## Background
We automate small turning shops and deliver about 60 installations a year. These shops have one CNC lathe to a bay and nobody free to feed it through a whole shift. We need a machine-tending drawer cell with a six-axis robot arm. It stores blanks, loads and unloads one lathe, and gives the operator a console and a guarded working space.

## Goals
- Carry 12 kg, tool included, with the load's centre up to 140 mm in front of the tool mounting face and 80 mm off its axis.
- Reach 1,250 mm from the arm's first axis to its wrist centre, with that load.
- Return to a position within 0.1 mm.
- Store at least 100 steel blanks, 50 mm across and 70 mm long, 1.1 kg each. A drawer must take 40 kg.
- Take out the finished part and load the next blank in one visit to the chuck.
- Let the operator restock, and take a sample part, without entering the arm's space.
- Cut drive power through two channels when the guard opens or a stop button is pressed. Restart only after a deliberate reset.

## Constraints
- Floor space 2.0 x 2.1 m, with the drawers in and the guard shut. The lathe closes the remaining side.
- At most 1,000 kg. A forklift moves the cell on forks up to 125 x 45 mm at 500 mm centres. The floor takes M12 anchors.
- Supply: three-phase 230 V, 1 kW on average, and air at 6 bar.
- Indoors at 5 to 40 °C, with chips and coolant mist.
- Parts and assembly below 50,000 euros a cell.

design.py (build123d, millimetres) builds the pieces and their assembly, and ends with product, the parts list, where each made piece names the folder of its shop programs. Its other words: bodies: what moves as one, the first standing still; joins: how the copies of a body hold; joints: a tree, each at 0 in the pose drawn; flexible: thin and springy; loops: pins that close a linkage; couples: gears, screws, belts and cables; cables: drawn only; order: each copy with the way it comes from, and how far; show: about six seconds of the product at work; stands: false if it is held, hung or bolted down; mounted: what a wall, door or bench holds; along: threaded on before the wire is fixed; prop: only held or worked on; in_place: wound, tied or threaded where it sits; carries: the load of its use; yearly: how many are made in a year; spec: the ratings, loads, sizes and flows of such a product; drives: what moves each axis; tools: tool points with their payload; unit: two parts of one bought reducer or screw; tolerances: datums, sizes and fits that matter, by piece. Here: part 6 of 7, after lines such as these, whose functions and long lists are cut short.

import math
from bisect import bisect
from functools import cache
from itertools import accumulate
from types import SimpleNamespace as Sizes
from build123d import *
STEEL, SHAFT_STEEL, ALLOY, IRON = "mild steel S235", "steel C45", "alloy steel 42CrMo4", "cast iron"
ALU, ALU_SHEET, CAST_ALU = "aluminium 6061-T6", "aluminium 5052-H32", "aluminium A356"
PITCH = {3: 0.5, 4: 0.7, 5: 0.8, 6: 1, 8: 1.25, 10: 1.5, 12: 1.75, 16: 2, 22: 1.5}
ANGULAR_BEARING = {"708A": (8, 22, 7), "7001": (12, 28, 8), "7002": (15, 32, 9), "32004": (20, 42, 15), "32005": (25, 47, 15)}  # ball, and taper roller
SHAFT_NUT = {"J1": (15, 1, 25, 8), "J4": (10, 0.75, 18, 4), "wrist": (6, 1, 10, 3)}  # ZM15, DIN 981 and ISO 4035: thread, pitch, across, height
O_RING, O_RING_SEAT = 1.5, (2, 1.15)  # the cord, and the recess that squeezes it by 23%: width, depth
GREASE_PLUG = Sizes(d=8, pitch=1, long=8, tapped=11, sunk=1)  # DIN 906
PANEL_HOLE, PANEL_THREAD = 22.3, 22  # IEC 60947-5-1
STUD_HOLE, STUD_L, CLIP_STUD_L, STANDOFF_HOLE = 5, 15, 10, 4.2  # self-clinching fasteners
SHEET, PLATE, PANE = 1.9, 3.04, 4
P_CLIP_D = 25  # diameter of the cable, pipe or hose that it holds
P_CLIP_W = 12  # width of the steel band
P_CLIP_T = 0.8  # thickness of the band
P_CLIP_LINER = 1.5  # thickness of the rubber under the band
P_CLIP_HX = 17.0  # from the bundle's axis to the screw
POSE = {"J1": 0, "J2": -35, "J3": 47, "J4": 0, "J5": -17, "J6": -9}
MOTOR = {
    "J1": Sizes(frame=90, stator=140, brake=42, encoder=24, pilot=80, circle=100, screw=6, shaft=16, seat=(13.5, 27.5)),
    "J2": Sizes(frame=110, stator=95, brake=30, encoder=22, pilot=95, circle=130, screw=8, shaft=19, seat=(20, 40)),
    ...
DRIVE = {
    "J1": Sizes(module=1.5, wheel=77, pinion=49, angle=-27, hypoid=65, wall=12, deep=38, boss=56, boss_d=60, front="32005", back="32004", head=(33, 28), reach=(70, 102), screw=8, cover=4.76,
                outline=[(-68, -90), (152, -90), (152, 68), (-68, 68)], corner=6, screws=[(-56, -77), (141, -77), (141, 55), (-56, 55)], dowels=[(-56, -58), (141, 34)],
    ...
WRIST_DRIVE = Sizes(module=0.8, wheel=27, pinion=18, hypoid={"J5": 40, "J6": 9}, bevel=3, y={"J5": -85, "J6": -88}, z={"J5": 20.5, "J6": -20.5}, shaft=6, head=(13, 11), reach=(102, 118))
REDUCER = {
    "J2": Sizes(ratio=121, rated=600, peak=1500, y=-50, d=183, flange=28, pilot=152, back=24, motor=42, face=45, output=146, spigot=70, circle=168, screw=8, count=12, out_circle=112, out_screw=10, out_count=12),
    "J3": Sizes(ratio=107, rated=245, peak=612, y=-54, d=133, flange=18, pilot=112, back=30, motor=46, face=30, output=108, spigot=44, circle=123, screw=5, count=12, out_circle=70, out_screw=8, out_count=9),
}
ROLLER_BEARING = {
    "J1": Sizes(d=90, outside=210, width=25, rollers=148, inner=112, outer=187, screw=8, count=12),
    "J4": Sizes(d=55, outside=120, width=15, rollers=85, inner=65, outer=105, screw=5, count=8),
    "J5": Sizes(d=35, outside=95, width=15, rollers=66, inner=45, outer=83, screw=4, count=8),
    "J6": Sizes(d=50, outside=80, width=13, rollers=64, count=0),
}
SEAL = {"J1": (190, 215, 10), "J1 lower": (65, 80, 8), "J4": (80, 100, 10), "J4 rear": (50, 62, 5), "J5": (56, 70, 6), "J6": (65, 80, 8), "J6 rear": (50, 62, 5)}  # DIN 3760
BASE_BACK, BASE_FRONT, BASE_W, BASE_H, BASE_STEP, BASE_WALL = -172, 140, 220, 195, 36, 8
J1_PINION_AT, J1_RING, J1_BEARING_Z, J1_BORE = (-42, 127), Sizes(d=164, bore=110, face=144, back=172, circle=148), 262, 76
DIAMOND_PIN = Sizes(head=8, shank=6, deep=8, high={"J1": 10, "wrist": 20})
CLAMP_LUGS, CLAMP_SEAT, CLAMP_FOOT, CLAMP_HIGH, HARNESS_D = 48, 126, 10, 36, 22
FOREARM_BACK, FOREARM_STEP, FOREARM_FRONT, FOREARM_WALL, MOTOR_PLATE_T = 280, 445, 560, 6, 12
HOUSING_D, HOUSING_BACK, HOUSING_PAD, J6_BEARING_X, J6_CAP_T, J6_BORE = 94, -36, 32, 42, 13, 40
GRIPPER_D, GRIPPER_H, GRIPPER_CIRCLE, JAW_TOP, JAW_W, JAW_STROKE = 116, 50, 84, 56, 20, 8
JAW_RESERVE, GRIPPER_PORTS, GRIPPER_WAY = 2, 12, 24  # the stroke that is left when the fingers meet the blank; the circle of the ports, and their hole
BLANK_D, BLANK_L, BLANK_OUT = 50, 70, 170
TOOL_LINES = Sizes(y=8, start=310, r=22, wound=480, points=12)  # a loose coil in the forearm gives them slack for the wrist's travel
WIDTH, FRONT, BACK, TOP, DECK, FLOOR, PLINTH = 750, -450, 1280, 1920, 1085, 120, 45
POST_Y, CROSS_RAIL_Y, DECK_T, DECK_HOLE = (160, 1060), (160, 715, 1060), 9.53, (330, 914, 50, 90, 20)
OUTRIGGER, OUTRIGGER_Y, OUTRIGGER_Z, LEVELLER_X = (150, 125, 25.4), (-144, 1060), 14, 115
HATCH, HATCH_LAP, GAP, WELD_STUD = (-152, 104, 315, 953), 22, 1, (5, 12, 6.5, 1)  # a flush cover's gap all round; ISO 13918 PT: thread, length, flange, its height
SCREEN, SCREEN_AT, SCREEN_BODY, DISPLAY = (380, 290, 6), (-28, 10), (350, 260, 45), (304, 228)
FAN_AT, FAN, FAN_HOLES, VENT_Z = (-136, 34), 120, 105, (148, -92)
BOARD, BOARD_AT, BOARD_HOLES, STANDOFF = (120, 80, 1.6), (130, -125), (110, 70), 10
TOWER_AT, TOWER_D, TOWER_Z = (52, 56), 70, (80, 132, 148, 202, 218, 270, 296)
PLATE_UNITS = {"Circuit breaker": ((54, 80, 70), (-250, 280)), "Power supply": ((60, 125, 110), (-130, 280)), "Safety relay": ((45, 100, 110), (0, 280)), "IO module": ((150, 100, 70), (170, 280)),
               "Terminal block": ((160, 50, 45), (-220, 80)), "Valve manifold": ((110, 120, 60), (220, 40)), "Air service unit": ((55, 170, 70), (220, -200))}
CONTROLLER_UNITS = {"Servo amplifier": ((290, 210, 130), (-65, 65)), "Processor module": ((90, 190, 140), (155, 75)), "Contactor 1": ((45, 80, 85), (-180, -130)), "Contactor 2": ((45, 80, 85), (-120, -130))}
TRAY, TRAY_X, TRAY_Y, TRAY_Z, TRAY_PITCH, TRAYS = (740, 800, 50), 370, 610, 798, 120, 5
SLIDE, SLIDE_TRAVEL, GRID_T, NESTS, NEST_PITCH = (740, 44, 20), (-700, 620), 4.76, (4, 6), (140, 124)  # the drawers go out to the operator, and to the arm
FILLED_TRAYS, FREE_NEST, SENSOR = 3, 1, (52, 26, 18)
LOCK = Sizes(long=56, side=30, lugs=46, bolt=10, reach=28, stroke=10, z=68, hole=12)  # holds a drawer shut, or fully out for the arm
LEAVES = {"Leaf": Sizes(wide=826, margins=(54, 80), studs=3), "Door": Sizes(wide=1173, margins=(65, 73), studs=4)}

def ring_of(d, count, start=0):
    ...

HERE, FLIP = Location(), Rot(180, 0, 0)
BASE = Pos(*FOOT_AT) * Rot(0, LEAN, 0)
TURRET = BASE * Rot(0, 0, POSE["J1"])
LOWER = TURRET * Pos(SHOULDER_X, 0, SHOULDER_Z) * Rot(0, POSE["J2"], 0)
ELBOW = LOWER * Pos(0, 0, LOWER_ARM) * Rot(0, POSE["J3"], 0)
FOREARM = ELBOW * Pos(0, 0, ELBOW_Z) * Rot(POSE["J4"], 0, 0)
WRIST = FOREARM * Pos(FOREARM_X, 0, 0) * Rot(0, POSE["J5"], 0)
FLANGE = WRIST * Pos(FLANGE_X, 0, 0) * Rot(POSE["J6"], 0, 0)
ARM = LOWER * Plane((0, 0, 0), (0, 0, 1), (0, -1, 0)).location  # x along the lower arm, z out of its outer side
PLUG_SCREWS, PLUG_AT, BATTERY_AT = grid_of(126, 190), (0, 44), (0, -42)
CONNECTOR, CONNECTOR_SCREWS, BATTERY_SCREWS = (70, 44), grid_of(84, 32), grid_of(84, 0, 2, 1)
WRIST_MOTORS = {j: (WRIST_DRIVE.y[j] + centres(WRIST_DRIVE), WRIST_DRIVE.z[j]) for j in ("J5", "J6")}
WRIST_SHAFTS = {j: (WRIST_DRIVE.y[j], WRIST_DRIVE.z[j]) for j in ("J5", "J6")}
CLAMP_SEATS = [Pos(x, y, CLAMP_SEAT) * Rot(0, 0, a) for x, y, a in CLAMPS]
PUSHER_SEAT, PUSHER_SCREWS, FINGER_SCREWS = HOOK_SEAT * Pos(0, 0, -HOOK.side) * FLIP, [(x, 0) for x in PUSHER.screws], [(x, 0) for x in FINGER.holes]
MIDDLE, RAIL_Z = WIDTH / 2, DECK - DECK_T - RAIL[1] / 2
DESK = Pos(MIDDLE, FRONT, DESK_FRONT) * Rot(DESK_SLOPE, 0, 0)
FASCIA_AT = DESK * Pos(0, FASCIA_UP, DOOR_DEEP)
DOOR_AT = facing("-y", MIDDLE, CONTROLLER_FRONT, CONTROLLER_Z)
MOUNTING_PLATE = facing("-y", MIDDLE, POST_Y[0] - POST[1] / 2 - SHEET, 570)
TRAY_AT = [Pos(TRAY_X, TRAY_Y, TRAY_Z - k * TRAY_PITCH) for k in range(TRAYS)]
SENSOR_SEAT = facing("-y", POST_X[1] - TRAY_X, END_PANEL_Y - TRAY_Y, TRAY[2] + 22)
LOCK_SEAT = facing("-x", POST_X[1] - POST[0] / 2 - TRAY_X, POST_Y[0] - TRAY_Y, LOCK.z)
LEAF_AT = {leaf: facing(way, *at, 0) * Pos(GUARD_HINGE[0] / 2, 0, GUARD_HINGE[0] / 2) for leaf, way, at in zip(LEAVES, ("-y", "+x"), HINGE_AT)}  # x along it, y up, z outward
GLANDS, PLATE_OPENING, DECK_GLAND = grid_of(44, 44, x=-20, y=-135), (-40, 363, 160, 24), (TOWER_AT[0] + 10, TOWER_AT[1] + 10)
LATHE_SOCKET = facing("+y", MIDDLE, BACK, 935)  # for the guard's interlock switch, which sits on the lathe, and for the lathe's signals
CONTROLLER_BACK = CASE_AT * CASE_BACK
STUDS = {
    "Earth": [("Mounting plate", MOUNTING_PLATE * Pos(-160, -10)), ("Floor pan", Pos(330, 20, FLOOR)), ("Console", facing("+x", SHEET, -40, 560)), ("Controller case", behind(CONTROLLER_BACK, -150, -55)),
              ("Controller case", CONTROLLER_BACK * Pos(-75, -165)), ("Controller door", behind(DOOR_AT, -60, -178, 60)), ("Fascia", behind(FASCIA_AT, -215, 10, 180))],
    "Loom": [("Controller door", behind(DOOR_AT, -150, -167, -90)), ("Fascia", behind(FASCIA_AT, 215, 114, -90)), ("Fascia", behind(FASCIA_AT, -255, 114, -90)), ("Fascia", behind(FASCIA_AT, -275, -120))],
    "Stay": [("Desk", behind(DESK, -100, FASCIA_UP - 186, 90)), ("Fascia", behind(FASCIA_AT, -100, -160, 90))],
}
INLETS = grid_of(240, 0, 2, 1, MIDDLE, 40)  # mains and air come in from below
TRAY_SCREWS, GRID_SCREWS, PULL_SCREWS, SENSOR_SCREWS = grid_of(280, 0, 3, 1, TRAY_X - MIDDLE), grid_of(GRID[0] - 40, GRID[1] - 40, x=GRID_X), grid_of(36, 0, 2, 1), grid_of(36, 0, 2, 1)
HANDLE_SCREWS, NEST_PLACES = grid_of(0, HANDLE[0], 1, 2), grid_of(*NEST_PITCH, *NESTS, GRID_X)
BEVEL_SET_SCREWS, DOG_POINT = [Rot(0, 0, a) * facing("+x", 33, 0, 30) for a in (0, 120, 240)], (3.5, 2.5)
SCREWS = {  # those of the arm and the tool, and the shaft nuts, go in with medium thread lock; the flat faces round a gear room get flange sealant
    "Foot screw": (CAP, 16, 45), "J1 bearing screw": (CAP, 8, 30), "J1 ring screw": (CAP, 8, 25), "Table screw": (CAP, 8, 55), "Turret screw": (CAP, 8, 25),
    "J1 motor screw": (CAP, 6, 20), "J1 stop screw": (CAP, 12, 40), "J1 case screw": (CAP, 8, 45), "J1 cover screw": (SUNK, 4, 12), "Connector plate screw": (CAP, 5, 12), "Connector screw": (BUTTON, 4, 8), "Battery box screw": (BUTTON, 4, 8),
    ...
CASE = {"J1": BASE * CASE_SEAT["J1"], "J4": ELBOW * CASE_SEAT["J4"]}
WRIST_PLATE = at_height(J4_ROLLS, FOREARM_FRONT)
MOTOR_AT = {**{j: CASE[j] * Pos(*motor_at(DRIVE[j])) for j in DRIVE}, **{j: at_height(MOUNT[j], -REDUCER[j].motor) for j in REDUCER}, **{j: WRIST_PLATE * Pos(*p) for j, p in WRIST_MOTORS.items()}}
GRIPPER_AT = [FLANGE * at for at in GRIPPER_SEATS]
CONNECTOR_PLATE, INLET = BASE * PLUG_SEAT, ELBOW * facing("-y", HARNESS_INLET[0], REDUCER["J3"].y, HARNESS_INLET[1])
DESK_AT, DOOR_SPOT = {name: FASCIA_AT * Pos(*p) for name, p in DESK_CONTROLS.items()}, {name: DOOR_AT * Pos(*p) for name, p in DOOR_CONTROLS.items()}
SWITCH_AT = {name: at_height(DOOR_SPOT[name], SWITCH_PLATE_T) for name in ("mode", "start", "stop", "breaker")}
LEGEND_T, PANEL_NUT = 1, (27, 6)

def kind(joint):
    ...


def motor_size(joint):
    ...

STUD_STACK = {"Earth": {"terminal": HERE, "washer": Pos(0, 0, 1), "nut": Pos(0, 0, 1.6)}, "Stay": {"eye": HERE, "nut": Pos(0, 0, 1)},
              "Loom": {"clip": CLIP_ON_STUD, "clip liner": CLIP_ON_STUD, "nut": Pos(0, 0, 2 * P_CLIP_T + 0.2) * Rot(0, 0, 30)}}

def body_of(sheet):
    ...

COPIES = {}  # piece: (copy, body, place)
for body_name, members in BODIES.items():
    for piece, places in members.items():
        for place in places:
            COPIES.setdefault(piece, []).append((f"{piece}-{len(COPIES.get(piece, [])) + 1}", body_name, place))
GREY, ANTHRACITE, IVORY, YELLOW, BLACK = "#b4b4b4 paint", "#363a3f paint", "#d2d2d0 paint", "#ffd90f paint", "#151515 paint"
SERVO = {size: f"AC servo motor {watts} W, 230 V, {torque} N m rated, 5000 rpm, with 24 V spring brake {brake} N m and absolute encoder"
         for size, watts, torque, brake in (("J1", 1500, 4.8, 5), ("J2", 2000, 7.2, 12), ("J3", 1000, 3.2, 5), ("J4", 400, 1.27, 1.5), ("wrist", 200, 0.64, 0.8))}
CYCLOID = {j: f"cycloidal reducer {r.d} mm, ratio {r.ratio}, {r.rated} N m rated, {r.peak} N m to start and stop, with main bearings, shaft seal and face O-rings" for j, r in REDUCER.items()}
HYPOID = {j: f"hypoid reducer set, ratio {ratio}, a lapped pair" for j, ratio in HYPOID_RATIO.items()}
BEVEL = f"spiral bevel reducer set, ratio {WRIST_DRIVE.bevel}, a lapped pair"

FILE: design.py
ROLLERS = {j: f"crossed roller bearing {b.d} x {b.outside} x {b.width}{', through holes in both rings' * bool(b.count)}, static {kn} kN" for (j, b), kn in zip(ROLLER_BEARING.items(), (76.8, 29.5, 22.3, 20.9))}
ANGULAR = {name: f"{'taper roller' if name[0] == '3' else 'angular contact ball'} bearing {name}, {d} x {outside} x {width}" for name, (d, outside, width) in ANGULAR_BEARING.items()}
WRIST_PAIR = ANGULAR["708A"] + ", matched for a light preload"
DIAMOND = {size: f"diamond locating pin with shoulder, head {DIAMOND_PIN.head} g6 x {high}, shank {DIAMOND_PIN.shank} n6 x {DIAMOND_PIN.deep}, hardened and ground" for size, high in DIAMOND_PIN.high.items()}
GRIPPER = f"three-jaw air gripper {GRIPPER_D}, cylinder bore 64, 6 bar, {JAW_STROKE} mm a jaw, with jaw sensor"
TWO_WAY_SLIDE = f"two-way ball-bearing drawer slide {SLIDE[1]} x {SLIDE[0]}, {-SLIDE_TRAVEL[0]} one way and {SLIDE_TRAVEL[1]} the other, with end stops and 60 N detents at the centre and both ends, 100 kg a pair"
DRAWER_LOCK = f"solenoid bolt lock 24 V 8 W, bolt {LOCK.bolt}, stroke {LOCK.stroke}, 15 N, locked by its spring, with bolt sensor, holds 1000 N"
STOP_BUTTON, CAM_LOCK = "emergency stop button 22 mm, 40 mm head, twist release, 2 NC, 24 V", "quarter-turn cam lock M22, cam 35"
SMALL_HINGE, FLAG_HINGE, BUTT_HINGE = "weld-on lift-off hinge 12 x 60", "lift-off hinge 13 x 66, screw-on flag and weld-on socket", "weld-on butt hinge 40 x 180, pin 4"
P_CLIP = "P-clip 25 mm, band 12 wide, rubber-lined steel, M5"
COOLING_FAN, PANEL_PC, TOWER = "axial fan 120 x 25 with M4 inserts, 24 V 4 W", "15 inch touch panel PC, 24 V 45 W", "LED signal tower 70 mm, red and green, 24 V 3 W"
CASTOR = "swivel castor, stem or bolt hole 50 x 18, M10 x 15, 40 kg"
BAR = f"the user's blank, sawn bar {BLANK_D} x {BLANK_L}"


def made(folder, material, finish):
    return {"folder": folder, "material": material, "finish": finish}


def bought(name, material, finish, grams, threads=None):
    return {"bought": name, "material": material, "finish": finish, "grams": grams, **({"threads": threads} if threads else {})}


def xyz(v):
    return [round(c, 5) + 0.0 for c in v]


def thread(male, m, start, end, pitch=None):
    return {"male": male, "d": m, "pitch": pitch or PITCH[m], "from": xyz(start), "to": xyz(end)}


def tapped(points, m, z0, z1):
    return [thread(False, m, (*p, z0), (*p, z1)) for p in points]


def output_threads(joint):
    r = REDUCER[joint]
    return tapped(ring_of(r.out_circle, r.out_count), r.out_screw, r.face, r.face - 2.2 * r.out_screw)


def nut_thread(size, male, z0, z1):
    m, pitch, *_ = SHAFT_NUT[size]
    return [thread(male, m, (0, 0, z0), (0, 0, z1), pitch)]


def o_ring(size):
    return {"bought": f"ORING {MOTOR[size].pilot}x{O_RING}", "material": "rubber NBR"}


def seal(name, grams):
    return bought("rotary shaft seal {} x {} x {}, type A, nbr".format(*SEAL[name]), "rubber", "black rubber", grams)


def circlip(d):
    return bought(f"retaining ring for a {d} mm shaft, DIN 471", "spring steel", "blackened spring steel", round(0.0045 * d * d, 2))


PANEL_STEM = [thread(True, PANEL_THREAD, (0, 0, 0), (0, 0, -16))]
PANE_WASHER_SOLD = bought("large or penny washer M5, 20 x 1.2, zinc steel", "mild steel", "zinc steel", 2.75)
GREASE_PLUG_SOLD = bought("taper screw plug DIN906 M8x1, steel, hexagon socket 4", "steel", "blackened steel", 2.5, [thread(True, GREASE_PLUG.d, (0, 0, 0), (0, 0, -GREASE_PLUG.long), GREASE_PLUG.pitch)])


def copies(name, body=None):
    """The copies of a piece, or the one that is named with its number."""
    return [(copy, at) for copy, on, at in COPIES[name if name in COPIES else name.rsplit("-", 1)[0]] if body in (None, on) and (name in COPIES or copy == name)]


def way(frame, axis="+z"):
    plane = Plane(frame)
    return {"x": plane.x_dir, "y": plane.y_dir, "z": plane.z_dir}[axis[1]] * (1 if axis[0] == "+" else -1)


def joined(how, *pairs):
    """Joins the copies of one piece, in their order, to those of another."""
    out = []
    for a, b in pairs:
        ours, theirs = copies(a), copies(b)
        out += [[copy, theirs[k * len(theirs) // len(ours)][0], how] for k, (copy, _) in enumerate(ours)]
    return out


def put(names, axis="+z", travel=None, body=None):
    """Steps that bring copies in along one of their own axes; several names are the parts of one unit."""
    names, steps = [names] if isinstance(names, str) else names, {}
    for k, (copy, at) in enumerate(copies(names[0], body)):
        steps.setdefault(tuple(xyz(way(at, axis))), []).extend(copies(name, body)[k][0] for name in names)
    length = SCREWS[names[0]][2] + 5 if names[0] in SCREWS else 30
    return [{"put": members, "from": list(direction), "travel": travel or length} for direction, members in steps.items()]


def each(*names, body=None):
    return [step for name in names for step in put(name, body=body)]


def group(name, steps, frame=HERE, axis="+z", travel=100, path=None):
    """Builds a group aside and brings it in along an axis of a frame, or along a path in that frame."""
    move = {"path": [xyz((frame * Pos(*p)).position - frame.position) for p in path]} if path else {"from": xyz(way(frame, axis)), "travel": travel}
    return [{"group": name, "steps": steps}, {"put": ["@" + name], **move}]


def rings(bearing):
    return [f"{bearing} outer ring", f"{bearing} inner ring"]


def servo(joint):
    return [f"{kind(joint)} motor {part}" for part in ("stator", "rotor", "brake", "encoder")]


def gear_case_steps(joint, travel):
    shaft = [*put(f"{joint} hypoid pinion"), *put(rings(f"{joint} front bearing"), travel=100)]
    motor = [*put(servo(joint)), *each(f"{joint} pinion", f"{joint} pinion circlip")]
    case = [*put(f"{joint} gear case"), *group(f"{joint} pinion shaft", shaft, CASE[joint], "-z", 100), *put(rings(f"{joint} back bearing"), "-z", 50), *each(f"{joint} wheel spacer", f"{joint} wheel", f"{joint} wheel nut"),
            *put(f"{joint} motor O-ring", "-z"), *group(f"{joint} motor", motor, CASE[joint], "-z", 100), *each(f"{joint} motor screw", f"{joint} grease plug")]
    return [*put(f"{joint} case dowel"), *group(f"{joint} drive", case, CASE[joint], travel=travel), *each(f"{joint} case screw", f"{joint} gear cover", f"{joint} cover screw")]


def reducer_steps(joint):
    return [*put([f"{joint} reducer {part}" for part in ("case", "output", "input")], travel=60), *put(f"{joint} reducer screw"),
            *put(f"{joint} motor O-ring", "-z"), *put(servo(joint), "-z", 120), *each(f"{joint} motor screw", f"{joint} grease plug")]


def wrist_shaft_steps(joint):
    n = list(WRIST_SHAFTS).index(joint) + 1
    bearings = [step for end, k, axis in (("front", 2 * n, "-z"), ("front", 2 * n - 1, "-z"), ("back", 2 * n, "-z"), ("back", 2 * n - 1, "+z"))
                for step in put([f"{name}-{k}" for name in rings(f"Wrist {end} bearing")], axis, 90)]
    return group(f"{joint} pinion shaft", [*put(f"{joint} hypoid pinion"), *bearings], WRIST_PLATE, "-z", 120)


def drawer_steps(k):
    body = f"drawer {k + 1}"
    tray = [*each("Tray", "Grid clinch nut", "Pull clinch nut", body=body), *put("Grid stud", "-z", body=body),
            *each("Grid plate", "Grid screw", "Grid nut", "Drawer pull", "Pull screw", "Tray handle", "Tray handle screw", body=body)]
    blanks = [{"put": [copy for copy, _ in copies("Blank", body)], "path": [[0, 0, TRAY[2]], [WIDTH, 0, 0]]}] * (k < FILLED_TRAYS)
    return [*group(body, tray, HERE, "+x", WIDTH), *put("Tray screw", body=body), *blanks]


def guard_steps(leaf, *fittings):
    body = f"guard {leaf.lower()}"
    frame = [*put(f"{leaf} skin"), *put(f"{leaf} stud", "-z"), *put("Hinge post", "+y", body=body), *put(f"{leaf} post", "+y"), *put(f"{leaf} rail", "-y"), *put("Guard hinge socket", "-x", body=body), *put("Castor leg", "-z", body=body)]
    castor = [f"Castor {part}-{list(LEAVES).index(leaf) + 1}" for part in ("head", "fork", "wheel")]
    return group(body, [*frame, *put(f"{leaf} pane", "-z"), *each(f"{leaf} washer", f"{leaf} nut"), *put(castor, "-z"), *fittings], LEAF_AT[leaf], path=[(0, 30, 0), (100, 0, 100)])


def stud_steps(sheet):
    return [step for use in STUDS for n, (on, _) in enumerate(STUDS[use], 1) if on == sheet for step in put(f"{use} stud-{n}", "-z", 20)]


def lug_steps(sheet):
    units = {use: [["clip", "clip liner"], ["nut"]] if use == "Loom" else [[part] for part in stack] for use, stack in STUD_STACK.items()}
    return [step for use in STUDS for n, (on, _) in enumerate(STUDS[use], 1) if on == sheet for unit in units[use] for step in put([f"{use} {part}-{n}" for part in unit], travel=20)]


def device(name, part):
    return put([f"{name} body", f"{name} {part}"], travel=60)


def joint(name, on, moves, frame, travel=None, axis="+z", kind="hinge", **more):
    return {"name": name, "type": kind, "on": on, "moves": moves, "at": xyz(frame.position), "axis": xyz(way(frame, axis)), **({"range": list(travel)} if travel else {}), **more}


LINKS = ["cabinet", "turret", "lower arm", "elbow", "forearm", "wrist", "flange"]
AXES = {"J1": (TURRET, "+z"), "J2": (LOWER, "+y"), "J3": (ELBOW, "+y"), "J4": (FOREARM, "+x"), "J5": (WRIST, "+y"), "J6": (FLANGE, "+x")}
CARRIER = {"J1": "cabinet", "J2": "turret", "J3": "elbow", "J4": "elbow", "J5": "forearm", "J6": "forearm"}
RATING = {"J1": (400, 1100, 260), "J2": (REDUCER["J2"].rated, REDUCER["J2"].peak, 240), "J3": (REDUCER["J3"].rated, REDUCER["J3"].peak, 260), "J4": (60, 170, 430), "J5": (32, 90, 450), "J6": (20, 55, 720)}  # N m rated and peak, degrees a second; the controller caps J1 at 600 N m, for its main bearing
JAW_TRAVEL, WORK_OUT = (-JAW_RESERVE, JAW_STROKE - JAW_RESERVE), 55
OVER_NEST = (-42.6, 92.42, 9.23, -103.47, 89.62, -48.05)  # the axes, with the first gripper over the free nest
SPUR = {**DRIVE, "J5": WRIST_DRIVE, "J6": WRIST_DRIVE}


def own(joint, part):
    """A joint's copy of a piece; J5 and J6 share theirs."""
    return f"{kind(joint)} {part}-{2 if joint == 'J6' else 1}"


def pose(*angles):
    return dict(zip(POSE, angles))


def top_drawer(out):
    return {f"{member} 1": out / 2 for member in ("front slide", "rear slide", "drawer")}


def run(body, frame, *points):
    return [(body, (frame * Pos(*p)).position) for p in points]


def cable(d, *runs, finish="black rubber"):
    """A cable through the points of its runs; at each it heads halfway between the way in and the way out."""
    bodies, points = zip(*(point for points in runs for point in points))
    legs = [(b - a).normalized() for a, b in zip(points, points[1:])]
    return {"d": d, "finish": finish, "through": [[on, xyz(p), xyz((a + b).normalized())] for on, p, a, b in zip(bodies, points, legs[:1] + legs, legs + legs[-1:])]}


def fixed(*points):
    return run("cabinet", HERE, *points)


def on_plate(*points):
    return run("cabinet", MOUNTING_PLATE, *points)


def in_case(*points):
    return run("cabinet", CONTROLLER_BACK, *points)


def lead(unit, side, x=0, z=25, out=20):
    """From a unit's upper (1) or lower (-1) terminals outward."""
    (_, high, _), (x0, y0) = {**PLATE_UNITS, **CONTROLLER_UNITS}[unit]
    return (on_plate if unit in PLATE_UNITS else in_case)(*[(x0 + x, y0 + side * (high / 2 + s), z) for s in (0, out)])


def back(body, at, deep=45, out=20, x=0):
    """From the terminals behind a panel device inward."""
    return run(body, at, (x, 0, -deep), (x, 0, -deep - out))


def gland(k):
    return in_case(*[(*GLANDS[k], z) for z in (-55, -22, 16, 34)])


def lug(use, k):
    """Into the barrel of the terminal or the eye on a stud."""
    sheet, at = STUDS[use][k]
    return run(body_of(sheet), at, (0, 42, 12), (0, 18, 3))


def clipped(k, place):
    """Through a P-clip, at one of the places round its middle."""
    (sheet, at), (x, z) = STUDS["Loom"][k], [*ring_of(12, 6), (0, 0)][place]
    return run(body_of(sheet), at, *[(P_CLIP_HX + x, -s * P_CLIP_W, P_CLIP_D / 2 + P_CLIP_LINER + P_CLIP_T + z) for s in (-1, 1)])


def over_the_screen(place):
    return run("fascia", FASCIA_AT, (-185, 152, -24)) + clipped(2, place) + run("fascia", FASCIA_AT, (-300, 92, -22))


def off_the_fascia(place):
    """Down beside the fascia's hinge, and in a slack loop into the console."""
    return clipped(3, place) + fixed((76, -372, 862), (84, -350, 780), (104, -250, 735))


def off_the_door(place):
    """Along the controller door's lower edge, and in a slack loop past its hinge into the case."""
    return run("cabinet", DOOR_AT, (-100, -146, -24)) + clipped(0, place) + run("cabinet", DOOR_AT, (-192, -146, -44), (-190, -120, -92), (-150, -84, -118))


def inlet(k):
    return fixed(*[(*INLETS[k], FLOOR + z) for z in (-PLATE - 18, 20, 50)])


def motor_socket(joint, out=20):
    m = MOTOR[motor_size(joint)]
    return run(CARRIER[joint], MOTOR_AT[joint], *[(0, 0, -m.stator - m.brake - m.encoder - s) for s in (out, 0)])


def to_base(k):
    """From the console under the deck to the base's connector."""
    x, y = PLATE_OPENING[0] + MIDDLE + 16 * k - 50, DECK_HOLE[1] + 12 * k - 18
    return fixed((x, 112, 933), (x, 200, 933), (x, 760, 935), (DECK_HOLE[0] - 5, y - 40, 970), (DECK_HOLE[0], y, 1050), (DECK_HOLE[0] + 3, y, 1110)) + run("cabinet", CONNECTOR_PLATE * Pos(*PLUG_AT), (-75, 10 * k - 15, 32), (-CONNECTOR[0] / 2, 10 * k - 15, 32))


def lock_socket(k, side):
    return run("cabinet", TRAY_AT[k] * LOCK_SEAT, (6 * side, 0, LOCK.side), (12 * side, 0, LOCK.side + 28))


def board_terminal(x, y, out):
    return in_case(*[(BOARD_AT[0] + x, BOARD_AT[1] + y, STANDOFF + z) for z in (0, out)])


def up_the_neck(side):
    """From the elbow's connector past the J4 motor and through the J4 bore."""
    return run("elbow", ELBOW, (210, -37, 79), (198, -38, 95), (172, -39, 110), (154, -36, 130), (146, -24, 165), (152, -7, 188 + side), (180, 0, 195 + side), (225, 0, 195 + side))


def along_the_forearm(dy, dz):
    """A tool line from the J4 bore, round its coil and out at the forearm's step."""
    t, coil = TOOL_LINES, []
    for k in range(t.points + 1):
        share = k / t.points
        r, angle = t.r * math.sin(math.pi * share), math.radians(t.wound * share)
        coil.append((t.start + (FOREARM_STEP - t.start) * share, t.y + r * math.sin(angle), r * math.cos(angle)))
    return run("forearm", FOREARM * Pos(0, dy, dz), *coil, (600, 2, 0))


EARTH_WIRE = "#9cc21a plastic"
ROBOT_INSERT = run("cabinet", BASE, (BASE_BACK + 11, PLUG_AT[1], 112))
J1_BORE_WAY = run("cabinet", BASE, (-132, 32, 104), (-98, -6, 84), (-56, -20, 76), (-15, -18, 96), (-2, -16, 135), (-4, -8, 195))
# Rails: 3 x 230 V 10 A from the mains, through the terminal block, main switch, circuit breaker, isolator and both contactors to the servo amplifier;
# 24 V 10 A from the power supply to the safety relay, I/O module, panel PC, stop board and processor; 6 bar air from the service unit to the valves.
# The amplifier feeds each motor (40 A peak for J1 to J3, 10 A for J4 to J6) and its 24 V brake, and the processor reads each encoder, which the base's battery backs up.
# Both reach the base's connector; from there one hybrid cable runs to J1, one to J2, and the harness to the elbow's connector, where those of J3 to J6 and the tool lines start.
# The desk's stop button and, by way of the stop board, the controller's lie in series in the safety relay's two inputs; its two outputs hold the stop board's relays, whose contacts feed the contactors' coils.
# The contactors' mirror contacts come back through the stop board and lie in series with the reset button, so a welded contactor or relay bars the reset.
# The guard's interlock switch sits on the lathe, and reaches the safety relay through the lathe socket, as the lathe's signals reach the I/O module.
# The mounting plate, the frame, the console, the fascia, the controller and its door each have an earth wire; the arm's is a core of its power cable.
# The four air tubes from the valves lie in one sleeve up to the base, and in the harness up to the elbow; there each gripper's two tubes and its sensor's lead start
# The I/O module drives the tower, the valves and the drawer locks (one at a time, 0.35 A) and reads the drawer, bolt and jaw sensors; the processor reads the mode switch and start button and feeds the fan.
CABLES = [
    cable(12, inlet(0), fixed((170, 95, 480)), lead("Terminal block", -1, out=60)[::-1]),
    cable(4, lead("Terminal block", -1, 60, 15, 12), lug("Earth", 0), finish=EARTH_WIRE),
    cable(4, lead("Terminal block", -1, 40, 25, 30), fixed((250, 70, 400), (320, 90, 200)), lug("Earth", 1), finish=EARTH_WIRE),
    cable(4, lead("Terminal block", -1, -60, 25, 12), fixed((70, 70, 585), (35, 0, 625)), lug("Earth", 2), finish=EARTH_WIRE),
    cable(4, lead("Terminal block", -1, 20, 25, 30), fixed((205, -40, 470)), lug("Earth", 3), finish=EARTH_WIRE),
    cable(4, lug("Earth", 5)[::-1], off_the_door(6)[1:], in_case((-85, -95, 90)), lug("Earth", 4), finish=EARTH_WIRE),
    cable(4, lug("Earth", 6)[::-1], run("fascia", FASCIA_AT, (-250, -86, -22)), off_the_fascia(6), fixed((100, 30, 725)), lead("Terminal block", 1, -50, out=15)[::-1], finish=EARTH_WIRE),
    cable(2, lug("Stay", 0)[::-1], run("cabinet", DESK, (-170, 90, -90), (-160, 90, -176), (-120, 90, -120)), run("fascia", FASCIA_AT, (-150, -160, -40)), lug("Stay", 1), finish="stainless steel"),  # taut when the fascia stands open
    cable(10, back("fascia", DESK_AT["main"], out=30, x=-4), run("fascia", FASCIA_AT, (262, 84, -110), (280, 126, -62)), clipped(1, 0), run("fascia", FASCIA_AT, (135, 152, -22)), over_the_screen(0), off_the_fascia(0),
          fixed((170, -20, 745), (203, 85, 735)), lead("Terminal block", 1, 50, out=15)[::-1]),
    cable(10, back("fascia", DESK_AT["main"], out=30, x=4), run("fascia", FASCIA_AT, (274, 84, -110), (290, 134, -62)), clipped(1, 3), run("fascia", FASCIA_AT, (135, 154, -33)), over_the_screen(3), off_the_fascia(3),
          fixed((118, 20, 730)), lead("Circuit breaker", -1, out=30)[::-1]),
    cable(6, lead("Circuit breaker", 1, 12, out=45), on_plate((-190, 392, 25)), lead("Power supply", 1, -12)[::-1]),
    cable(10, lead("Circuit breaker", 1, -12, out=30), on_plate((-275, 390, 70), (-290, 330, 130), (-270, 0, 150), (-130, -300, 160)), gland(1), in_case((-60, -100, 100), (-100, -80, 160)),
          off_the_door(0)[::-1], run("cabinet", DOOR_AT, (40, -130, -60), (140, 40, -95)), back("cabinet", SWITCH_AT["breaker"], x=-4)[::-1]),
    cable(10, back("cabinet", SWITCH_AT["breaker"], x=4), run("cabinet", DOOR_AT, (152, 40, -95), (48, -140, -60)), off_the_door(3), in_case((-130, -90, 145), (-168, -112, 118), (-180, -116, 85))),
    cable(6, in_case((-157.5, -110, 25), (-142.5, -110, 25))),
    cable(10, lead("Contactor 2", 1), lead("Servo amplifier", -1, -55)[::-1]),
    cable(5, lead("Power supply", 1, 15), on_plate((-65, 390, 25)), lead("Safety relay", 1, -12, out=30)[::-1]),
    cable(5, lead("Power supply", -1, 15, 40), on_plate((0, 165, 40)), lead("IO module", -1, -55, 40, 30)[::-1]),
    cable(7, back("fascia", FASCIA_AT * Pos(*SCREEN_AT), SCREEN_BODY[2], 15), run("fascia", FASCIA_AT, (-70, 90, -75), (-130, 152, -52)), over_the_screen(1), off_the_fascia(1), fixed((330, -40, 735), (500, 70, 740)), lead("IO module", -1, -30)[::-1]),
    cable(5, back("fascia", DESK_AT["stop"], out=12), run("fascia", FASCIA_AT, (-285, 35, -62), (-297, -50, -28)), off_the_fascia(2), fixed((260, -50, 800), (350, 30, 950)), lead("Safety relay", 1, 0, 50, 40)[::-1]),
    cable(5, back("fascia", DESK_AT["reset"], out=12), run("fascia", FASCIA_AT, (-285, -60, -56), (-297, -82, -28)), off_the_fascia(4), fixed((330, 20, 735)), lead("Safety relay", -1, -12, 55)[::-1]),
    cable(9, lead("Safety relay", -1, 10), on_plate((10, 0, 80), (0, -280, 170)), gland(3), in_case((40, -135, 65), (80, -150, 55)), board_terminal(-40, -26, 20)[::-1]),
    cable(5, back("cabinet", SWITCH_AT["stop"]), run("cabinet", DOOR_AT, (75, 60, -80), (10, -125, -55)), off_the_door(1), in_case((0, -90, 170), (120, -135, 100)), board_terminal(20, -26, 30)[::-1]),
    cable(5, board_terminal(40, 26, 30), in_case((120, -75, 75), (-60, -70, 75)), lead("Contactor 2", 1, 14, 48, 14)[::-1]),
    cable(5, board_terminal(44, 26, 30), in_case((120, -68, 100), (-130, -62, 100), (-166, -68, 70)), lead("Contactor 1", 1, 14, 50, 14)[::-1]),
    cable(5, board_terminal(-10, 26, 25), in_case((130, -65, 50)), lead("Processor module", -1, -20, 50)[::-1]),
    cable(5, in_case((110, 140, 25), (80, 140, 25))),
    *[cable(4, start, run("cabinet", DOOR_AT, (-30, -128, -62)), off_the_door(place), in_case((40, -50, 180), (135, y - 20, 170), (135, y, 140)))
      for start, place, y in ((back("cabinet", SWITCH_AT["mode"]), 2, 70), (back("cabinet", SWITCH_AT["start"]), 4, 55), (back("cabinet", DOOR_SPOT["port"], out=10), 5, 40),
                              (run("cabinet", DOOR_AT, (FAN_AT[0] + FAN / 2, FAN_AT[1], -20), (FAN_AT[0] + 90, FAN_AT[1] - 20, -35)), 6, 25))],
    cable(13, lead("Servo amplifier", -1, 10, 70, 25), in_case((-50, -120, 85)), gland(0)[::-1], on_plate((-55, -290, 125), (-75, 100, 150), (-85, 325, 95)), to_base(0)),
    cable(10, lead("Processor module", -1, -35, 85), in_case((70, -110, 100), (15, -152, 70)), gland(2)[::-1], on_plate((-10, -300, 110), (-55, 100, 125), (-70, 325, 85)), to_base(1)),
    cable(7, lead("IO module", 1, -60, out=28), on_plate((60, 385, 50), (-30, 366, 55)), to_base(2)),
    cable(12, lead("Valve manifold", 1, -30, out=30), on_plate((150, 195, 85), (45, 270, 150), (-30, 345, 110)), to_base(3), finish="blue plastic"),
    cable(5, lead("IO module", -1, 60), lead("Valve manifold", 1, 30)[::-1]),
    cable(8, inlet(1), lead("Air service unit", -1, out=30)[::-1], finish="blue plastic"),
    cable(8, lead("Air service unit", 1), lead("Valve manifold", -1)[::-1], finish="blue plastic"),
    cable(8, lead("IO module", 1, 0, out=60), fixed((420, 80, 1015), (130, 66, 1005), (*DECK_GLAND, 1045), (*DECK_GLAND, 1075), (*DECK_GLAND, 1130), (*TOWER_AT, 1800), (*TOWER_AT, 1880), (*TOWER_AT, TOP + TOWER_Z[0] - 4))),
    *[cable(5, start, fixed((x, 110, 935), (x, 200, 935), (x, 1180, 935)), back("cabinet", LATHE_SOCKET, 30, x=side)[::-1])
      for start, x, side in ((lead("Safety relay", 1, 14, 60, 15) + on_plate((10, 364, 45)), 382, -3), (lead("IO module", 1, -20, 40) + on_plate((90, 372, 60), (32, 366, 50)), 398, 3))],
    cable(5, lead("IO module", 1, -40), on_plate((70, 378, 35), (5, 368, 40)), fixed((360, 110, 935), (360, 200, 935), (600, 900, 935), (640, 1000, 915)), run("cabinet", TRAY_AT[0] * SENSOR_SEAT, (-50, 6, 9), (-SENSOR[0] / 2, 4, 9))),
    *[cable(5, run("cabinet", at * SENSOR_SEAT, (-SENSOR[0] / 2, -4, 9), (-50, -8, 0), (-62, -TRAY_PITCH / 2, -25), (-50, 8 - TRAY_PITCH, 0), (-SENSOR[0] / 2, 4 - TRAY_PITCH, 9))) for at in TRAY_AT[:-1]],
    cable(6, lead("IO module", 1, -50, 35), on_plate((65, 372, 45), (-6, 360, 45)), fixed((369, 110, 929), (369, 145, 929), (410, 162, 925), (590, 160, 900)), lock_socket(0, 1)[::-1]),
    *[cable(6, lock_socket(k, -1), run("cabinet", TRAY_AT[k] * LOCK_SEAT, (-TRAY_PITCH / 2, 0, 90)), lock_socket(k + 1, 1)[::-1]) for k in range(TRAYS - 1)],
    cable(4, run("cabinet", CONNECTOR_PLATE, (*BATTERY_AT, PLATE), (*BATTERY_AT, -15), (0, 0, -34), (0, PLUG_AT[1] - 12, -24), (0, PLUG_AT[1] - 10, -11))),
    cable(10, run("cabinet", BASE, (BASE_BACK + 11, PLUG_AT[1], 95)), motor_socket("J1")),
    cable(10, ROBOT_INSERT, J1_BORE_WAY, run("turret", TURRET, (6, 20, 300), (7, 28, 350), (0, 80, 385), (2, 112, 420), (20, 128, 445), (41.5, 128, 450))),

    cable(HARNESS_D, ROBOT_INSERT, J1_BORE_WAY, run("turret", TURRET, (-8, 16, 290), (-9, 20, 345), (-32, 24, 402), (-88, 22, 432), (-132, -12, 412), (-135, -60, 360)),
          run("lower arm", ARM, (-5, 225, 90), (-38, 200, 145), (0, 155, 178), (105, 146, 170)), run("lower arm", ARM * CLAMP_SEATS[0], (-12, 0, CLAMP_HIGH), (12, 0, CLAMP_HIGH)), run("lower arm", ARM, (370, 165, 164)),
          run("lower arm", ARM * CLAMP_SEATS[1], (-12, 0, CLAMP_HIGH), (12, 0, CLAMP_HIGH)), run("lower arm", ARM, (600, 86, 162), (632, 28, 158)), run("elbow", ELBOW, (90, -135, 4), (160, -88, 38)), run("elbow", INLET, (-15, -8, 20))),
    cable(9, run("elbow", ELBOW, (204, -37, 68), (180, -30, 52), (130, 20, 22), (90, 48, 2), (66, 56, 0), (55, 85, 0), (56, 150, 0), (28, 184, 0)), motor_socket("J3", 16)),
    cable(6, run("elbow", ELBOW, (212, -37, 72), (199, -22, 85))),
    *[cable(7, up_the_neck(9 * s), run("forearm", FOREARM, (310, -2, 9 * s), (350, -28, 14 * s), (385, WRIST_MOTORS[j][0] + 6, WRIST_MOTORS[j][1])), motor_socket(j, 14)) for j, s in (("J5", 1), ("J6", -1))],
    *[cable(4, up_the_neck(4 * k - 4), along_the_forearm(4 * k - 4, 4 * s), run("wrist", WRIST, (HOUSING_BACK, 4 * s, 4 * k - 4)),
            run("flange", FLANGE, (0, 5 * s, 4 * k - 4), (30, 7 * s, 4 * k - 4)), run("flange", at, (*port, -26), (*port, -12)), finish="blue plastic" if k else "black rubber")
      for s, at in zip((-1, 1), GRIPPER_AT) for k, port in enumerate(ring_of(GRIPPER_PORTS, 3))],
]

product = {
    "name": "Machine-tending drawer cell with a six-axis robot arm",
    "yearly": 60,
    "pieces": {
        "Fork tube": made("fork_tube", STEEL, ANTHRACITE),
        "Floor pan": made("floor_pan", STEEL, ANTHRACITE),
        "Front plinth": made("front_plinth", STEEL, ANTHRACITE),
        "End plinth": made("end_plinth", STEEL, ANTHRACITE),
        "Surround": made("surround", STEEL, ANTHRACITE),
        "Fascia": made("fascia", STEEL, ANTHRACITE),
        "Hinge post": made("hinge_post", STEEL, ANTHRACITE),
        "Leaf post": made("leaf_post", STEEL, ANTHRACITE),
        "Door post": made("door_post", STEEL, ANTHRACITE),
        "Leaf rail": made("leaf_rail", STEEL, ANTHRACITE),
        "Door rail": made("door_rail", STEEL, ANTHRACITE),
        "Leaf skin": made("leaf_skin", STEEL, ANTHRACITE),
        "Door skin": made("door_skin", STEEL, ANTHRACITE),
        "Castor leg": made("castor_leg", STEEL, ANTHRACITE),
        "Outrigger": made("outrigger", STEEL, GREY),
        "Sill": made("sill", STEEL, GREY),
        "Side sill": made("side_sill", STEEL, GREY),
        "Controller rail": made("controller_rail", STEEL, GREY),
        "Front post": made("front_post", STEEL, GREY),
        "Rear post": made("rear_post", STEEL, GREY),
        "Side rail": made("side_rail", STEEL, GREY),
        "Cross rail": made("cross_rail", STEEL, GREY),
        "Deck": made("deck", STEEL, GREY),
        "Riser wedge": made("riser_wedge", STEEL, GREY),
        "Riser back": made("riser_back", STEEL, GREY),
        "Riser plate": made("riser_plate", STEEL, GREY),
        "End panel": made("end_panel", STEEL, GREY),
        "Loading panel": made("loading_panel", STEEL, GREY),
        "End cap": made("end_cap", STEEL, GREY),
        "Console": made("console", STEEL, GREY),
        "Desk": made("desk", STEEL, GREY),
        "Hatch": made("hatch", STEEL, GREY),
        "Hatch frame": made("hatch_frame", STEEL, GREY),
        "Front wall": made("front_wall", STEEL, GREY),
        "Rear wall": made("rear_wall", STEEL, GREY),
        "Wall cap": made("wall_cap", STEEL, GREY),
        "Sample chute": made("sample_chute", STEEL, GREY),
        "Sample flap": made("sample_flap", STEEL, GREY),
        "Sample tray": made("sample_tray", STEEL, GREY),
        "Tray": made("tray", STEEL, GREY),
        "Drawer pull": made("drawer_pull", STEEL, GREY),
        "Controller case": made("controller_case", STEEL, IVORY),
        "Controller floor": made("controller_floor", STEEL, IVORY),
        "Controller lid": made("controller_lid", STEEL, IVORY),
        "Controller door": made("controller_door", STEEL, IVORY),
        "Front window frame": made("front_window_frame", STEEL, BLACK),
        "Rear window frame": made("rear_window_frame", STEEL, BLACK),
        "Switch plate": made("switch_plate", STEEL, BLACK),
        "Front pane": made("front_pane", "PC", "clear"),
        "Rear pane": made("rear_pane", "PC", "clear"),
        "Leaf pane": made("leaf_pane", "PC", "clear"),
        "Door pane": made("door_pane", "PC", "clear"),
        "Mounting plate": made("mounting_plate", STEEL, "zinc steel"),
        "Grid plate": made("grid_plate", ALU_SHEET, "black anodised aluminium"),
        "Stop board": made("stop_board", "FR4", "green"),
        "Blank": {**bought(BAR, "steel C45", "#3c3d40 paint", 1080), "prop": True},
        "Workpiece": {**bought(BAR, "steel C45", "bright steel", 1080), "prop": True},
        "Base": made("base", IRON, BLACK),
        "Turret": made("turret", CAST_ALU, YELLOW),
        "Lower arm": made("lower_arm", CAST_ALU, YELLOW),
        "Elbow": made("elbow", CAST_ALU, YELLOW),
        "Forearm": made("forearm", CAST_ALU, YELLOW),
        "J1 table": made("j1_table", SHAFT_STEEL, BLACK),
        "J2 cap": made("j2_cap", ALU, YELLOW),
        "J3 cap": made("j3_cap", ALU, YELLOW),
        "J4 gear case": made("j4_gear_case", ALU, YELLOW),
        "Wrist motor plate": made("wrist_motor_plate", ALU, YELLOW),
        "J1 gear case": made("j1_gear_case", ALU, BLACK),
        "J4 seal ring": made("j4_seal_ring", ALU, BLACK),
        "J4 bath cover": made("j4_bath_cover", ALU, "bare aluminium"),
        "Wrist body": made("wrist_body", ALU, BLACK),
        "Wrist housing": made("wrist_housing", ALU, BLACK),
        "J6 cap": made("j6_cap", ALU, BLACK),
        "J1 gear cover": made("j1_gear_cover", ALU_SHEET, BLACK),
        "J4 gear cover": made("j4_gear_cover", ALU_SHEET, BLACK),
        "Bell cover": made("bell_cover", ALU_SHEET, BLACK),
        "J5 cover": made("j5_cover", ALU_SHEET, BLACK),
        "Connector plate": made("connector_plate", ALU_SHEET, BLACK),
        "J1 hub": made("j1_hub", SHAFT_STEEL, "bare steel"),
        "J4 spindle": made("j4_spindle", ALLOY, "bare steel"),
        "J5 hub": made("j5_hub", ALLOY, "bare steel"),
        "Tool flange": made("tool_flange", ALLOY, "bare steel"),
        "Bearing keeper": made("bearing_keeper", STEEL, "zinc steel"),
        "J1 wheel": made("j1_wheel", ALLOY, "bare steel"),
        "J1 pinion": made("j1_pinion", ALLOY, "bare steel"),
        "J4 wheel": made("j4_wheel", ALLOY, "bare steel"),
        "J4 pinion": made("j4_pinion", ALLOY, "bare steel"),
        "Wrist wheel": made("wrist_wheel", ALLOY, "bare steel"),
        "Wrist pinion": made("wrist_pinion", ALLOY, "bare steel"),
        "Motor hood": made("motor_hood", CAST_ALU, YELLOW),
        "Harness clamp": made("harness_clamp", "PA12", "black plastic"),
        "Tool bracket": made("tool_bracket", ALU, "#7d86a6 anodised aluminium"),
        "Drawer hook": made("drawer_hook", SHAFT_STEEL, "#7f8f94 nickel plate"),
        "Pusher": made("pusher", ALU, "anodised aluminium"),
        "Finger": made("finger", ALU, "anodised aluminium"),
        "J1 motor stator": bought(SERVO["J1"], "steel", BLACK, 3600),
        "J1 motor rotor": bought(SERVO["J1"], "steel", "bare steel", 1500),
        "J1 motor brake": bought(SERVO["J1"], "steel", BLACK, 1100),
        "J1 motor encoder": bought(SERVO["J1"], "PBT-GF30", "red plastic", 200),
        "J2 motor stator": bought(SERVO["J2"], "steel", BLACK, 4000),
        "J2 motor rotor": bought(SERVO["J2"], "steel", "bare steel", 1900),
        "J2 motor brake": bought(SERVO["J2"], "steel", BLACK, 1300),
        "J2 motor encoder": bought(SERVO["J2"], "PBT-GF30", "red plastic", 200),
        "J3 motor stator": bought(SERVO["J3"], "steel", BLACK, 2500),
        "J3 motor rotor": bought(SERVO["J3"], "steel", "bare steel", 1050),
        "J3 motor brake": bought(SERVO["J3"], "steel", BLACK, 800),
        "J3 motor encoder": bought(SERVO["J3"], "PBT-GF30", "red plastic", 200),
        "J4 motor stator": bought(SERVO["J4"], "steel", BLACK, 950),
        "J4 motor rotor": bought(SERVO["J4"], "steel", "bare steel", 380),
        "J4 motor brake": bought(SERVO["J4"], "steel", BLACK, 300),
        "J4 motor encoder": bought(SERVO["J4"], "PBT-GF30", "red plastic", 80),
        "Wrist motor stator": bought(SERVO["wrist"], "steel", BLACK, 480),
        "Wrist motor rotor": bought(SERVO["wrist"], "steel", "bare steel", 200),
        "Wrist motor brake": bought(SERVO["wrist"], "steel", BLACK, 140),
        "Wrist motor encoder": bought(SERVO["wrist"], "PBT-GF30", "red plastic", 40),
        "J2 reducer case": bought(CYCLOID["J2"], "steel", "blackened steel", 3100),
        "J2 reducer output": bought(CYCLOID["J2"], "steel", "blackened steel", 5500, output_threads("J2")),
        "J2 reducer input": bought(CYCLOID["J2"], "steel", "bare steel", 300),
        "J3 reducer case": bought(CYCLOID["J3"], "steel", "blackened steel", 1300),
        "J3 reducer output": bought(CYCLOID["J3"], "steel", "blackened steel", 2300, output_threads("J3")),
        "J3 reducer input": bought(CYCLOID["J3"], "steel", "bare steel", 220),
        "J1 hypoid pinion": bought(HYPOID["J1"], "case-hardened steel", "bare steel", 520, nut_thread("J1", True, MOTOR["J1"].seat[1] - 0.5, MOTOR["J1"].seat[1] + SHAFT_NUT["J1"][3] + 1)),
        "J1 ring gear": bought(HYPOID["J1"], "case-hardened steel", "bare steel", 2480, tapped(ring_of(J1_RING.circle, 8), 8, J1_RING.back, J1_RING.back - 18)),
        "J4 hypoid pinion": bought(HYPOID["J4"], "case-hardened steel", "bare steel", 160, nut_thread("J4", True, MOTOR["J4"].seat[1] - 0.5, MOTOR["J4"].seat[1] + SHAFT_NUT["J4"][3] + 1)),
        "J4 ring gear": bought(HYPOID["J4"], "case-hardened steel", "bare steel", 1150),
        "J5 hypoid pinion": bought(HYPOID["J5"], "case-hardened steel", "bare steel", 60, nut_thread("wrist", True, MOTOR["wrist"].seat[0] + 0.5, MOTOR["wrist"].seat[0] - SHAFT_NUT["wrist"][3] - 1)),
        "J5 ring gear": bought(HYPOID["J5"], "case-hardened steel", "bare steel", 270),
        "J6 hypoid pinion": bought(HYPOID["J6"], "case-hardened steel", "bare steel", 60, nut_thread("wrist", True, MOTOR["wrist"].seat[0] + 0.5, MOTOR["wrist"].seat[0] - SHAFT_NUT["wrist"][3] - 1)),
        "J6 ring gear": bought(HYPOID["J6"], "case-hardened steel", "bare steel", 270),
        "Bevel pinion": bought(BEVEL, "case-hardened steel", "bare steel", 120),
        "Bevel ring": bought(BEVEL, "case-hardened steel", "bare steel", 370, [thread(False, 5, at.position, (at * Pos(0, 0, -8)).position) for at in BEVEL_SET_SCREWS]),
        "J1 bearing outer ring": bought(ROLLERS["J1"], "bearing steel", "ground steel", 2900),
        "J1 bearing inner ring": bought(ROLLERS["J1"], "bearing steel", "ground steel", 2000),
        "J4 bearing outer ring": bought(ROLLERS["J4"], "bearing steel", "ground steel", 630),
        "J4 bearing inner ring": bought(ROLLERS["J4"], "bearing steel", "ground steel", 370),
        "J5 bearing outer ring": bought(ROLLERS["J5"], "bearing steel", "ground steel", 380),
        "J5 bearing inner ring": bought(ROLLERS["J5"], "bearing steel", "ground steel", 240),
        "J6 bearing outer ring": bought(ROLLERS["J6"], "bearing steel", "ground steel", 160),
        "J6 bearing inner ring": bought(ROLLERS["J6"], "bearing steel", "ground steel", 110),
        "Wrist front bearing outer ring": {"bought": "BEARING 6800"},
        "Wrist front bearing inner ring": {"bought": "BEARING 6800"},
        "Wrist back bearing outer ring": bought(WRIST_PAIR, "bearing steel", "ground steel", 6),
        "Wrist back bearing inner ring": bought(WRIST_PAIR, "bearing steel", "ground steel", 6),
        "Wrist bearing shim": bought("shim ring 15 x 21, about 0.5 thick to suit, DIN 988", "spring steel", "bare steel", 0.7),
        "Cross bearing outer ring": {"bought": "BEARING 6902"},
        "Cross bearing inner ring": {"bought": "BEARING 6902"},
        "J1 seal": seal("J1", 110),
        "J1 lower seal": seal("J1 lower", 26),
        "J4 seal": seal("J4", 48),
        "J4 rear seal": seal("J4 rear", 9),
        "J5 seal": seal("J5", 16),
        "J6 seal": seal("J6", 26),
        "J6 rear seal": seal("J6 rear", 9),
        "J1 pinion circlip": circlip(MOTOR["J1"].shaft),
        "J4 pinion circlip": circlip(MOTOR["J4"].shaft),
        "Wrist pinion circlip": circlip(MOTOR["wrist"].shaft),
        "J6 ring circlip": circlip(12),
        "J1 case dowel": {"bought": "ISO2338 6x16"},
        "J4 case dowel": {"bought": "ISO2338 6x16"},
        "Turret dowel": {"bought": "ISO2338 6x16"},
        "Wrist dowel": {"bought": "ISO2338 6x28"},
        "Flange dowel": {"bought": "ISO2338 4x16"},
        "Board standoff": {"bought": f"STANDOFF M3x{STANDOFF}"},
        "Surround stud": {"bought": f"STUD M5x{STUD_L}", "finish": ANTHRACITE},
        "Surround washer": {"bought": "ISO7089 M5"},
        "Surround nut": {"bought": "ISO4032 M5"},
        "Hatch stud": bought("weld stud M5 x 12, ISO 13918 PT, steel", "mild steel S235", GREY, 1.8, [thread(True, WELD_STUD[0], (0, 0, -WELD_STUD[3]), (0, 0, -WELD_STUD[1]))]),
        "Hatch washer": {"bought": "ISO7089 M5"},
        "Hatch nut": {"bought": "ISO4032 M5"},
        "Leaf stud": {"bought": f"STUD M5x{STUD_L}", "finish": ANTHRACITE},
        "Leaf washer": PANE_WASHER_SOLD,
        "Leaf nut": {"bought": "ISO4032 M5"},
        "Door stud": {"bought": f"STUD M5x{STUD_L}", "finish": ANTHRACITE},
        "Door washer": PANE_WASHER_SOLD,
        "Door nut": {"bought": "ISO4032 M5"},
        "Wall washer": bought("thick washer DIN 7349 M6, 17 x 3, zinc steel", "mild steel", "zinc steel", 4.6),
        "Front window stud": {"bought": f"STUD M5x{STUD_L}", "finish": GREY},
        "Front window nut": {"bought": "ISO4032 M5"},
        "Rear window stud": {"bought": f"STUD M5x{STUD_L}", "finish": GREY},
        "Rear window nut": {"bought": "ISO4032 M5"},
        "Earth stud": {"bought": f"STUD M5x{STUD_L}"},
        "Earth nut": {"bought": "ISO4032 M5"},
        "Loom stud": {"bought": f"STUD M5x{CLIP_STUD_L}", "finish": ANTHRACITE},
        "Loom nut": {"bought": "ISO4032 M5"},
        "Stay stud": {"bought": f"STUD M5x{STUD_L}", "finish": ANTHRACITE},
        "Stay nut": {"bought": "ISO4032 M5"},
        "Battery box": bought("encoder backup battery box, 6 V, with four C cells", "ABS", "black plastic", 330),
        "Gripper body": bought(GRIPPER, "aluminium", "#26282c anodised aluminium", 900),
        "Gripper piston": bought(GRIPPER, "aluminium", "aluminium", 180),
        "Gripper jaw": bought(GRIPPER, "hardened steel", "blackened steel", 120, tapped(FINGER_SCREWS, 5, JAW_TOP, JAW_TOP - 12)),
        "Levelling foot": bought("levelling foot M16 x 28, base 55, 1000 kg", "steel", "blackened steel", 220, [thread(True, 16, (0, 0, 11), (0, 0, OUTRIGGER_Z + OUTRIGGER[2]))]),
        "Slide cabinet rail": bought(TWO_WAY_SLIDE, "steel", "zinc steel", 950),
        "Slide middle rail": bought(TWO_WAY_SLIDE, "steel", "zinc steel", 1500),
        "Slide drawer rail": bought(TWO_WAY_SLIDE, "steel", "zinc steel", 770, tapped(TRAY_SCREWS, 5, SLIDE[2], SLIDE[2] - 4)),
        "Drawer sensor": bought("inductive safety sensor 24 V, block 52 x 26 x 18", "PBT-GF30", "black plastic", 55),
        "Drawer lock body": bought(DRAWER_LOCK, "steel", "zinc steel", 230),
        "Drawer lock bolt": bought(DRAWER_LOCK, "steel", "bright steel", 44),
        "Tray handle": bought("bow handle 160 x 50, 12 round, tapped M6", "steel", "chrome", 210, tapped(HANDLE_SCREWS, 6, 0, 14)),
        "Door handle": bought("bow handle 160 x 50, 12 round, tapped M6", "steel", "chrome", 210, tapped(HANDLE_SCREWS, 6, 0, 14)),
        "Flap handle": bought("bow handle 160 x 50, 12 round, tapped M6", "steel", "chrome", 210, tapped(HANDLE_SCREWS, 6, 0, 14)),
        "Circuit breaker": bought("circuit breaker C16, 3-pole, 400 V", "PA6", "light grey plastic", 350),
        "Power supply": bought("enclosed power supply, 230 V in, 24 V 10 A 240 W out", "aluminium", "aluminium", 950),
        "Safety relay": bought("two-channel safety relay 24 V 3 W, manual reset", "PA6", "yellow plastic", 320),
        "IO module": bought("fieldbus I/O module 24 V 5 W, 32 in, 16 out", "PA6", "grey plastic", 480),
        "Terminal block": bought("terminal block, 24 ways with earth terminals, 400 V 32 A", "PA6", "grey plastic", 260),
        "Valve manifold": bought("manifold of two 5/2 double-solenoid valves, 24 V 2 W, 6 bar", "aluminium", "aluminium", 750),
        "Air service unit": bought("filter-regulator with shut-off valve and pressure switch, 6 bar", "aluminium", "aluminium", 620),
        "Servo amplifier": bought("six-axis servo amplifier, 3 x 230 V 10 A, outputs 40 A peak, with brake outputs", "aluminium", "aluminium", 7500),
        "Processor module": bought("robot processor module 24 V 40 W, six encoder inputs", "aluminium", "aluminium", 2200),
        "Contactor 1": bought("contactor 3-pole 25 A with NC mirror contact, coil 24 V 4 W", "PA6", "dark grey plastic", 420),
        "Contactor 2": bought("contactor 3-pole 25 A with NC mirror contact, coil 24 V 4 W", "PA6", "dark grey plastic", 420),
        "Cable gland": bought("cable gland M22 x 1.5 with strain relief, 8 to 14 mm", "PA6", "black plastic", 16, PANEL_STEM),
        "Floor gland": bought("cable gland M22 x 1.5 with strain relief, 8 to 14 mm", "PA6", "black plastic", 16, PANEL_STEM),
        "Deck gland": bought("cable gland M22 x 1.5 with strain relief, 8 to 14 mm", "PA6", "black plastic", 16, PANEL_STEM),
        "Base connector": bought("keyed modular heavy-duty connector with its hood: power 500 V 40 A, signal and air", "aluminium", "dark grey paint", 380),
        "Elbow connector": bought("keyed angle connector M22 with its plug: power 500 V 20 A, signal and air", "zinc", "black paint", 140, PANEL_STEM),
        "Gland nut": bought("panel nut M22 x 1.5", "PA6-GF30", "grey plastic", 3, tapped([(0, 0)], PANEL_THREAD, 0, PANEL_NUT[1])),
        "Floor gland nut": bought("panel nut M22 x 1.5", "PA6-GF30", "grey plastic", 3, tapped([(0, 0)], PANEL_THREAD, 0, PANEL_NUT[1])),
        "Deck gland nut": bought("panel nut M22 x 1.5", "PA6-GF30", "grey plastic", 3, tapped([(0, 0)], PANEL_THREAD, 0, PANEL_NUT[1])),
        "Lathe socket nut": bought("panel nut M22 x 1.5", "PA6-GF30", "grey plastic", 3, tapped([(0, 0)], PANEL_THREAD, 0, PANEL_NUT[1])),
        "Door device nut": bought("panel nut M22 x 1.5", "PA6-GF30", "grey plastic", 3, tapped([(0, 0)], PANEL_THREAD, 0, PANEL_NUT[1])),
        "Fascia device nut": bought("panel nut M22 x 1.5", "PA6-GF30", "grey plastic", 3, tapped([(0, 0)], PANEL_THREAD, 0, PANEL_NUT[1])),
        "Emergency stop legend": bought("yellow legend disc for a 22 mm stop button", "PVC", "yellow plastic", 3),
        "Emergency stop body": bought(STOP_BUTTON, "PA6", "black plastic", 42, PANEL_STEM),
        "Emergency stop head": bought(STOP_BUTTON, "PA6", "red plastic", 14),
        "Controller stop legend": bought("yellow legend disc for a 22 mm stop button", "PVC", "yellow plastic", 3),
        "Controller stop body": bought(STOP_BUTTON, "PA6", "black plastic", 42, PANEL_STEM),
        "Controller stop head": bought(STOP_BUTTON, "PA6", "red plastic", 14),
        "Mode switch body": bought("three-position mode selector 22 mm, 24 V, 2 NO", "PA6", "chrome", 50, PANEL_STEM),
        "Mode switch knob": bought("three-position mode selector 22 mm, 24 V, 2 NO", "PA6", "light grey plastic", 10),
        "Start button body": bought("lit start button 22 mm, 24 V, 1 NO", "PA6", "black plastic", 40, PANEL_STEM),
        "Start button cap": bought("lit start button 22 mm, 24 V, 1 NO", "PA6", "green plastic", 10),
        "Isolator body": bought("rotary isolator 3-pole 25 A 400 V, 22 mm mounting", "PA6", "black plastic", 130, PANEL_STEM),
        "Isolator knob": bought("rotary isolator 3-pole 25 A 400 V, 22 mm mounting", "PA6", "black plastic", 10),
        "Reset button body": bought("lit reset button 22 mm with legend holder, 24 V, 1 NO", "PA6", "white plastic", 45, PANEL_STEM),
        "Reset button cap": bought("lit reset button 22 mm with legend holder, 24 V, 1 NO", "PA6", "blue plastic", 10),
        "Main switch body": bought("main switch 3-pole 32 A 400 V, 22 mm mounting", "PA6", "grey plastic", 180, PANEL_STEM),
        "Main switch knob": bought("main switch 3-pole 32 A 400 V, 22 mm mounting", "PA6", "grey plastic", 10),
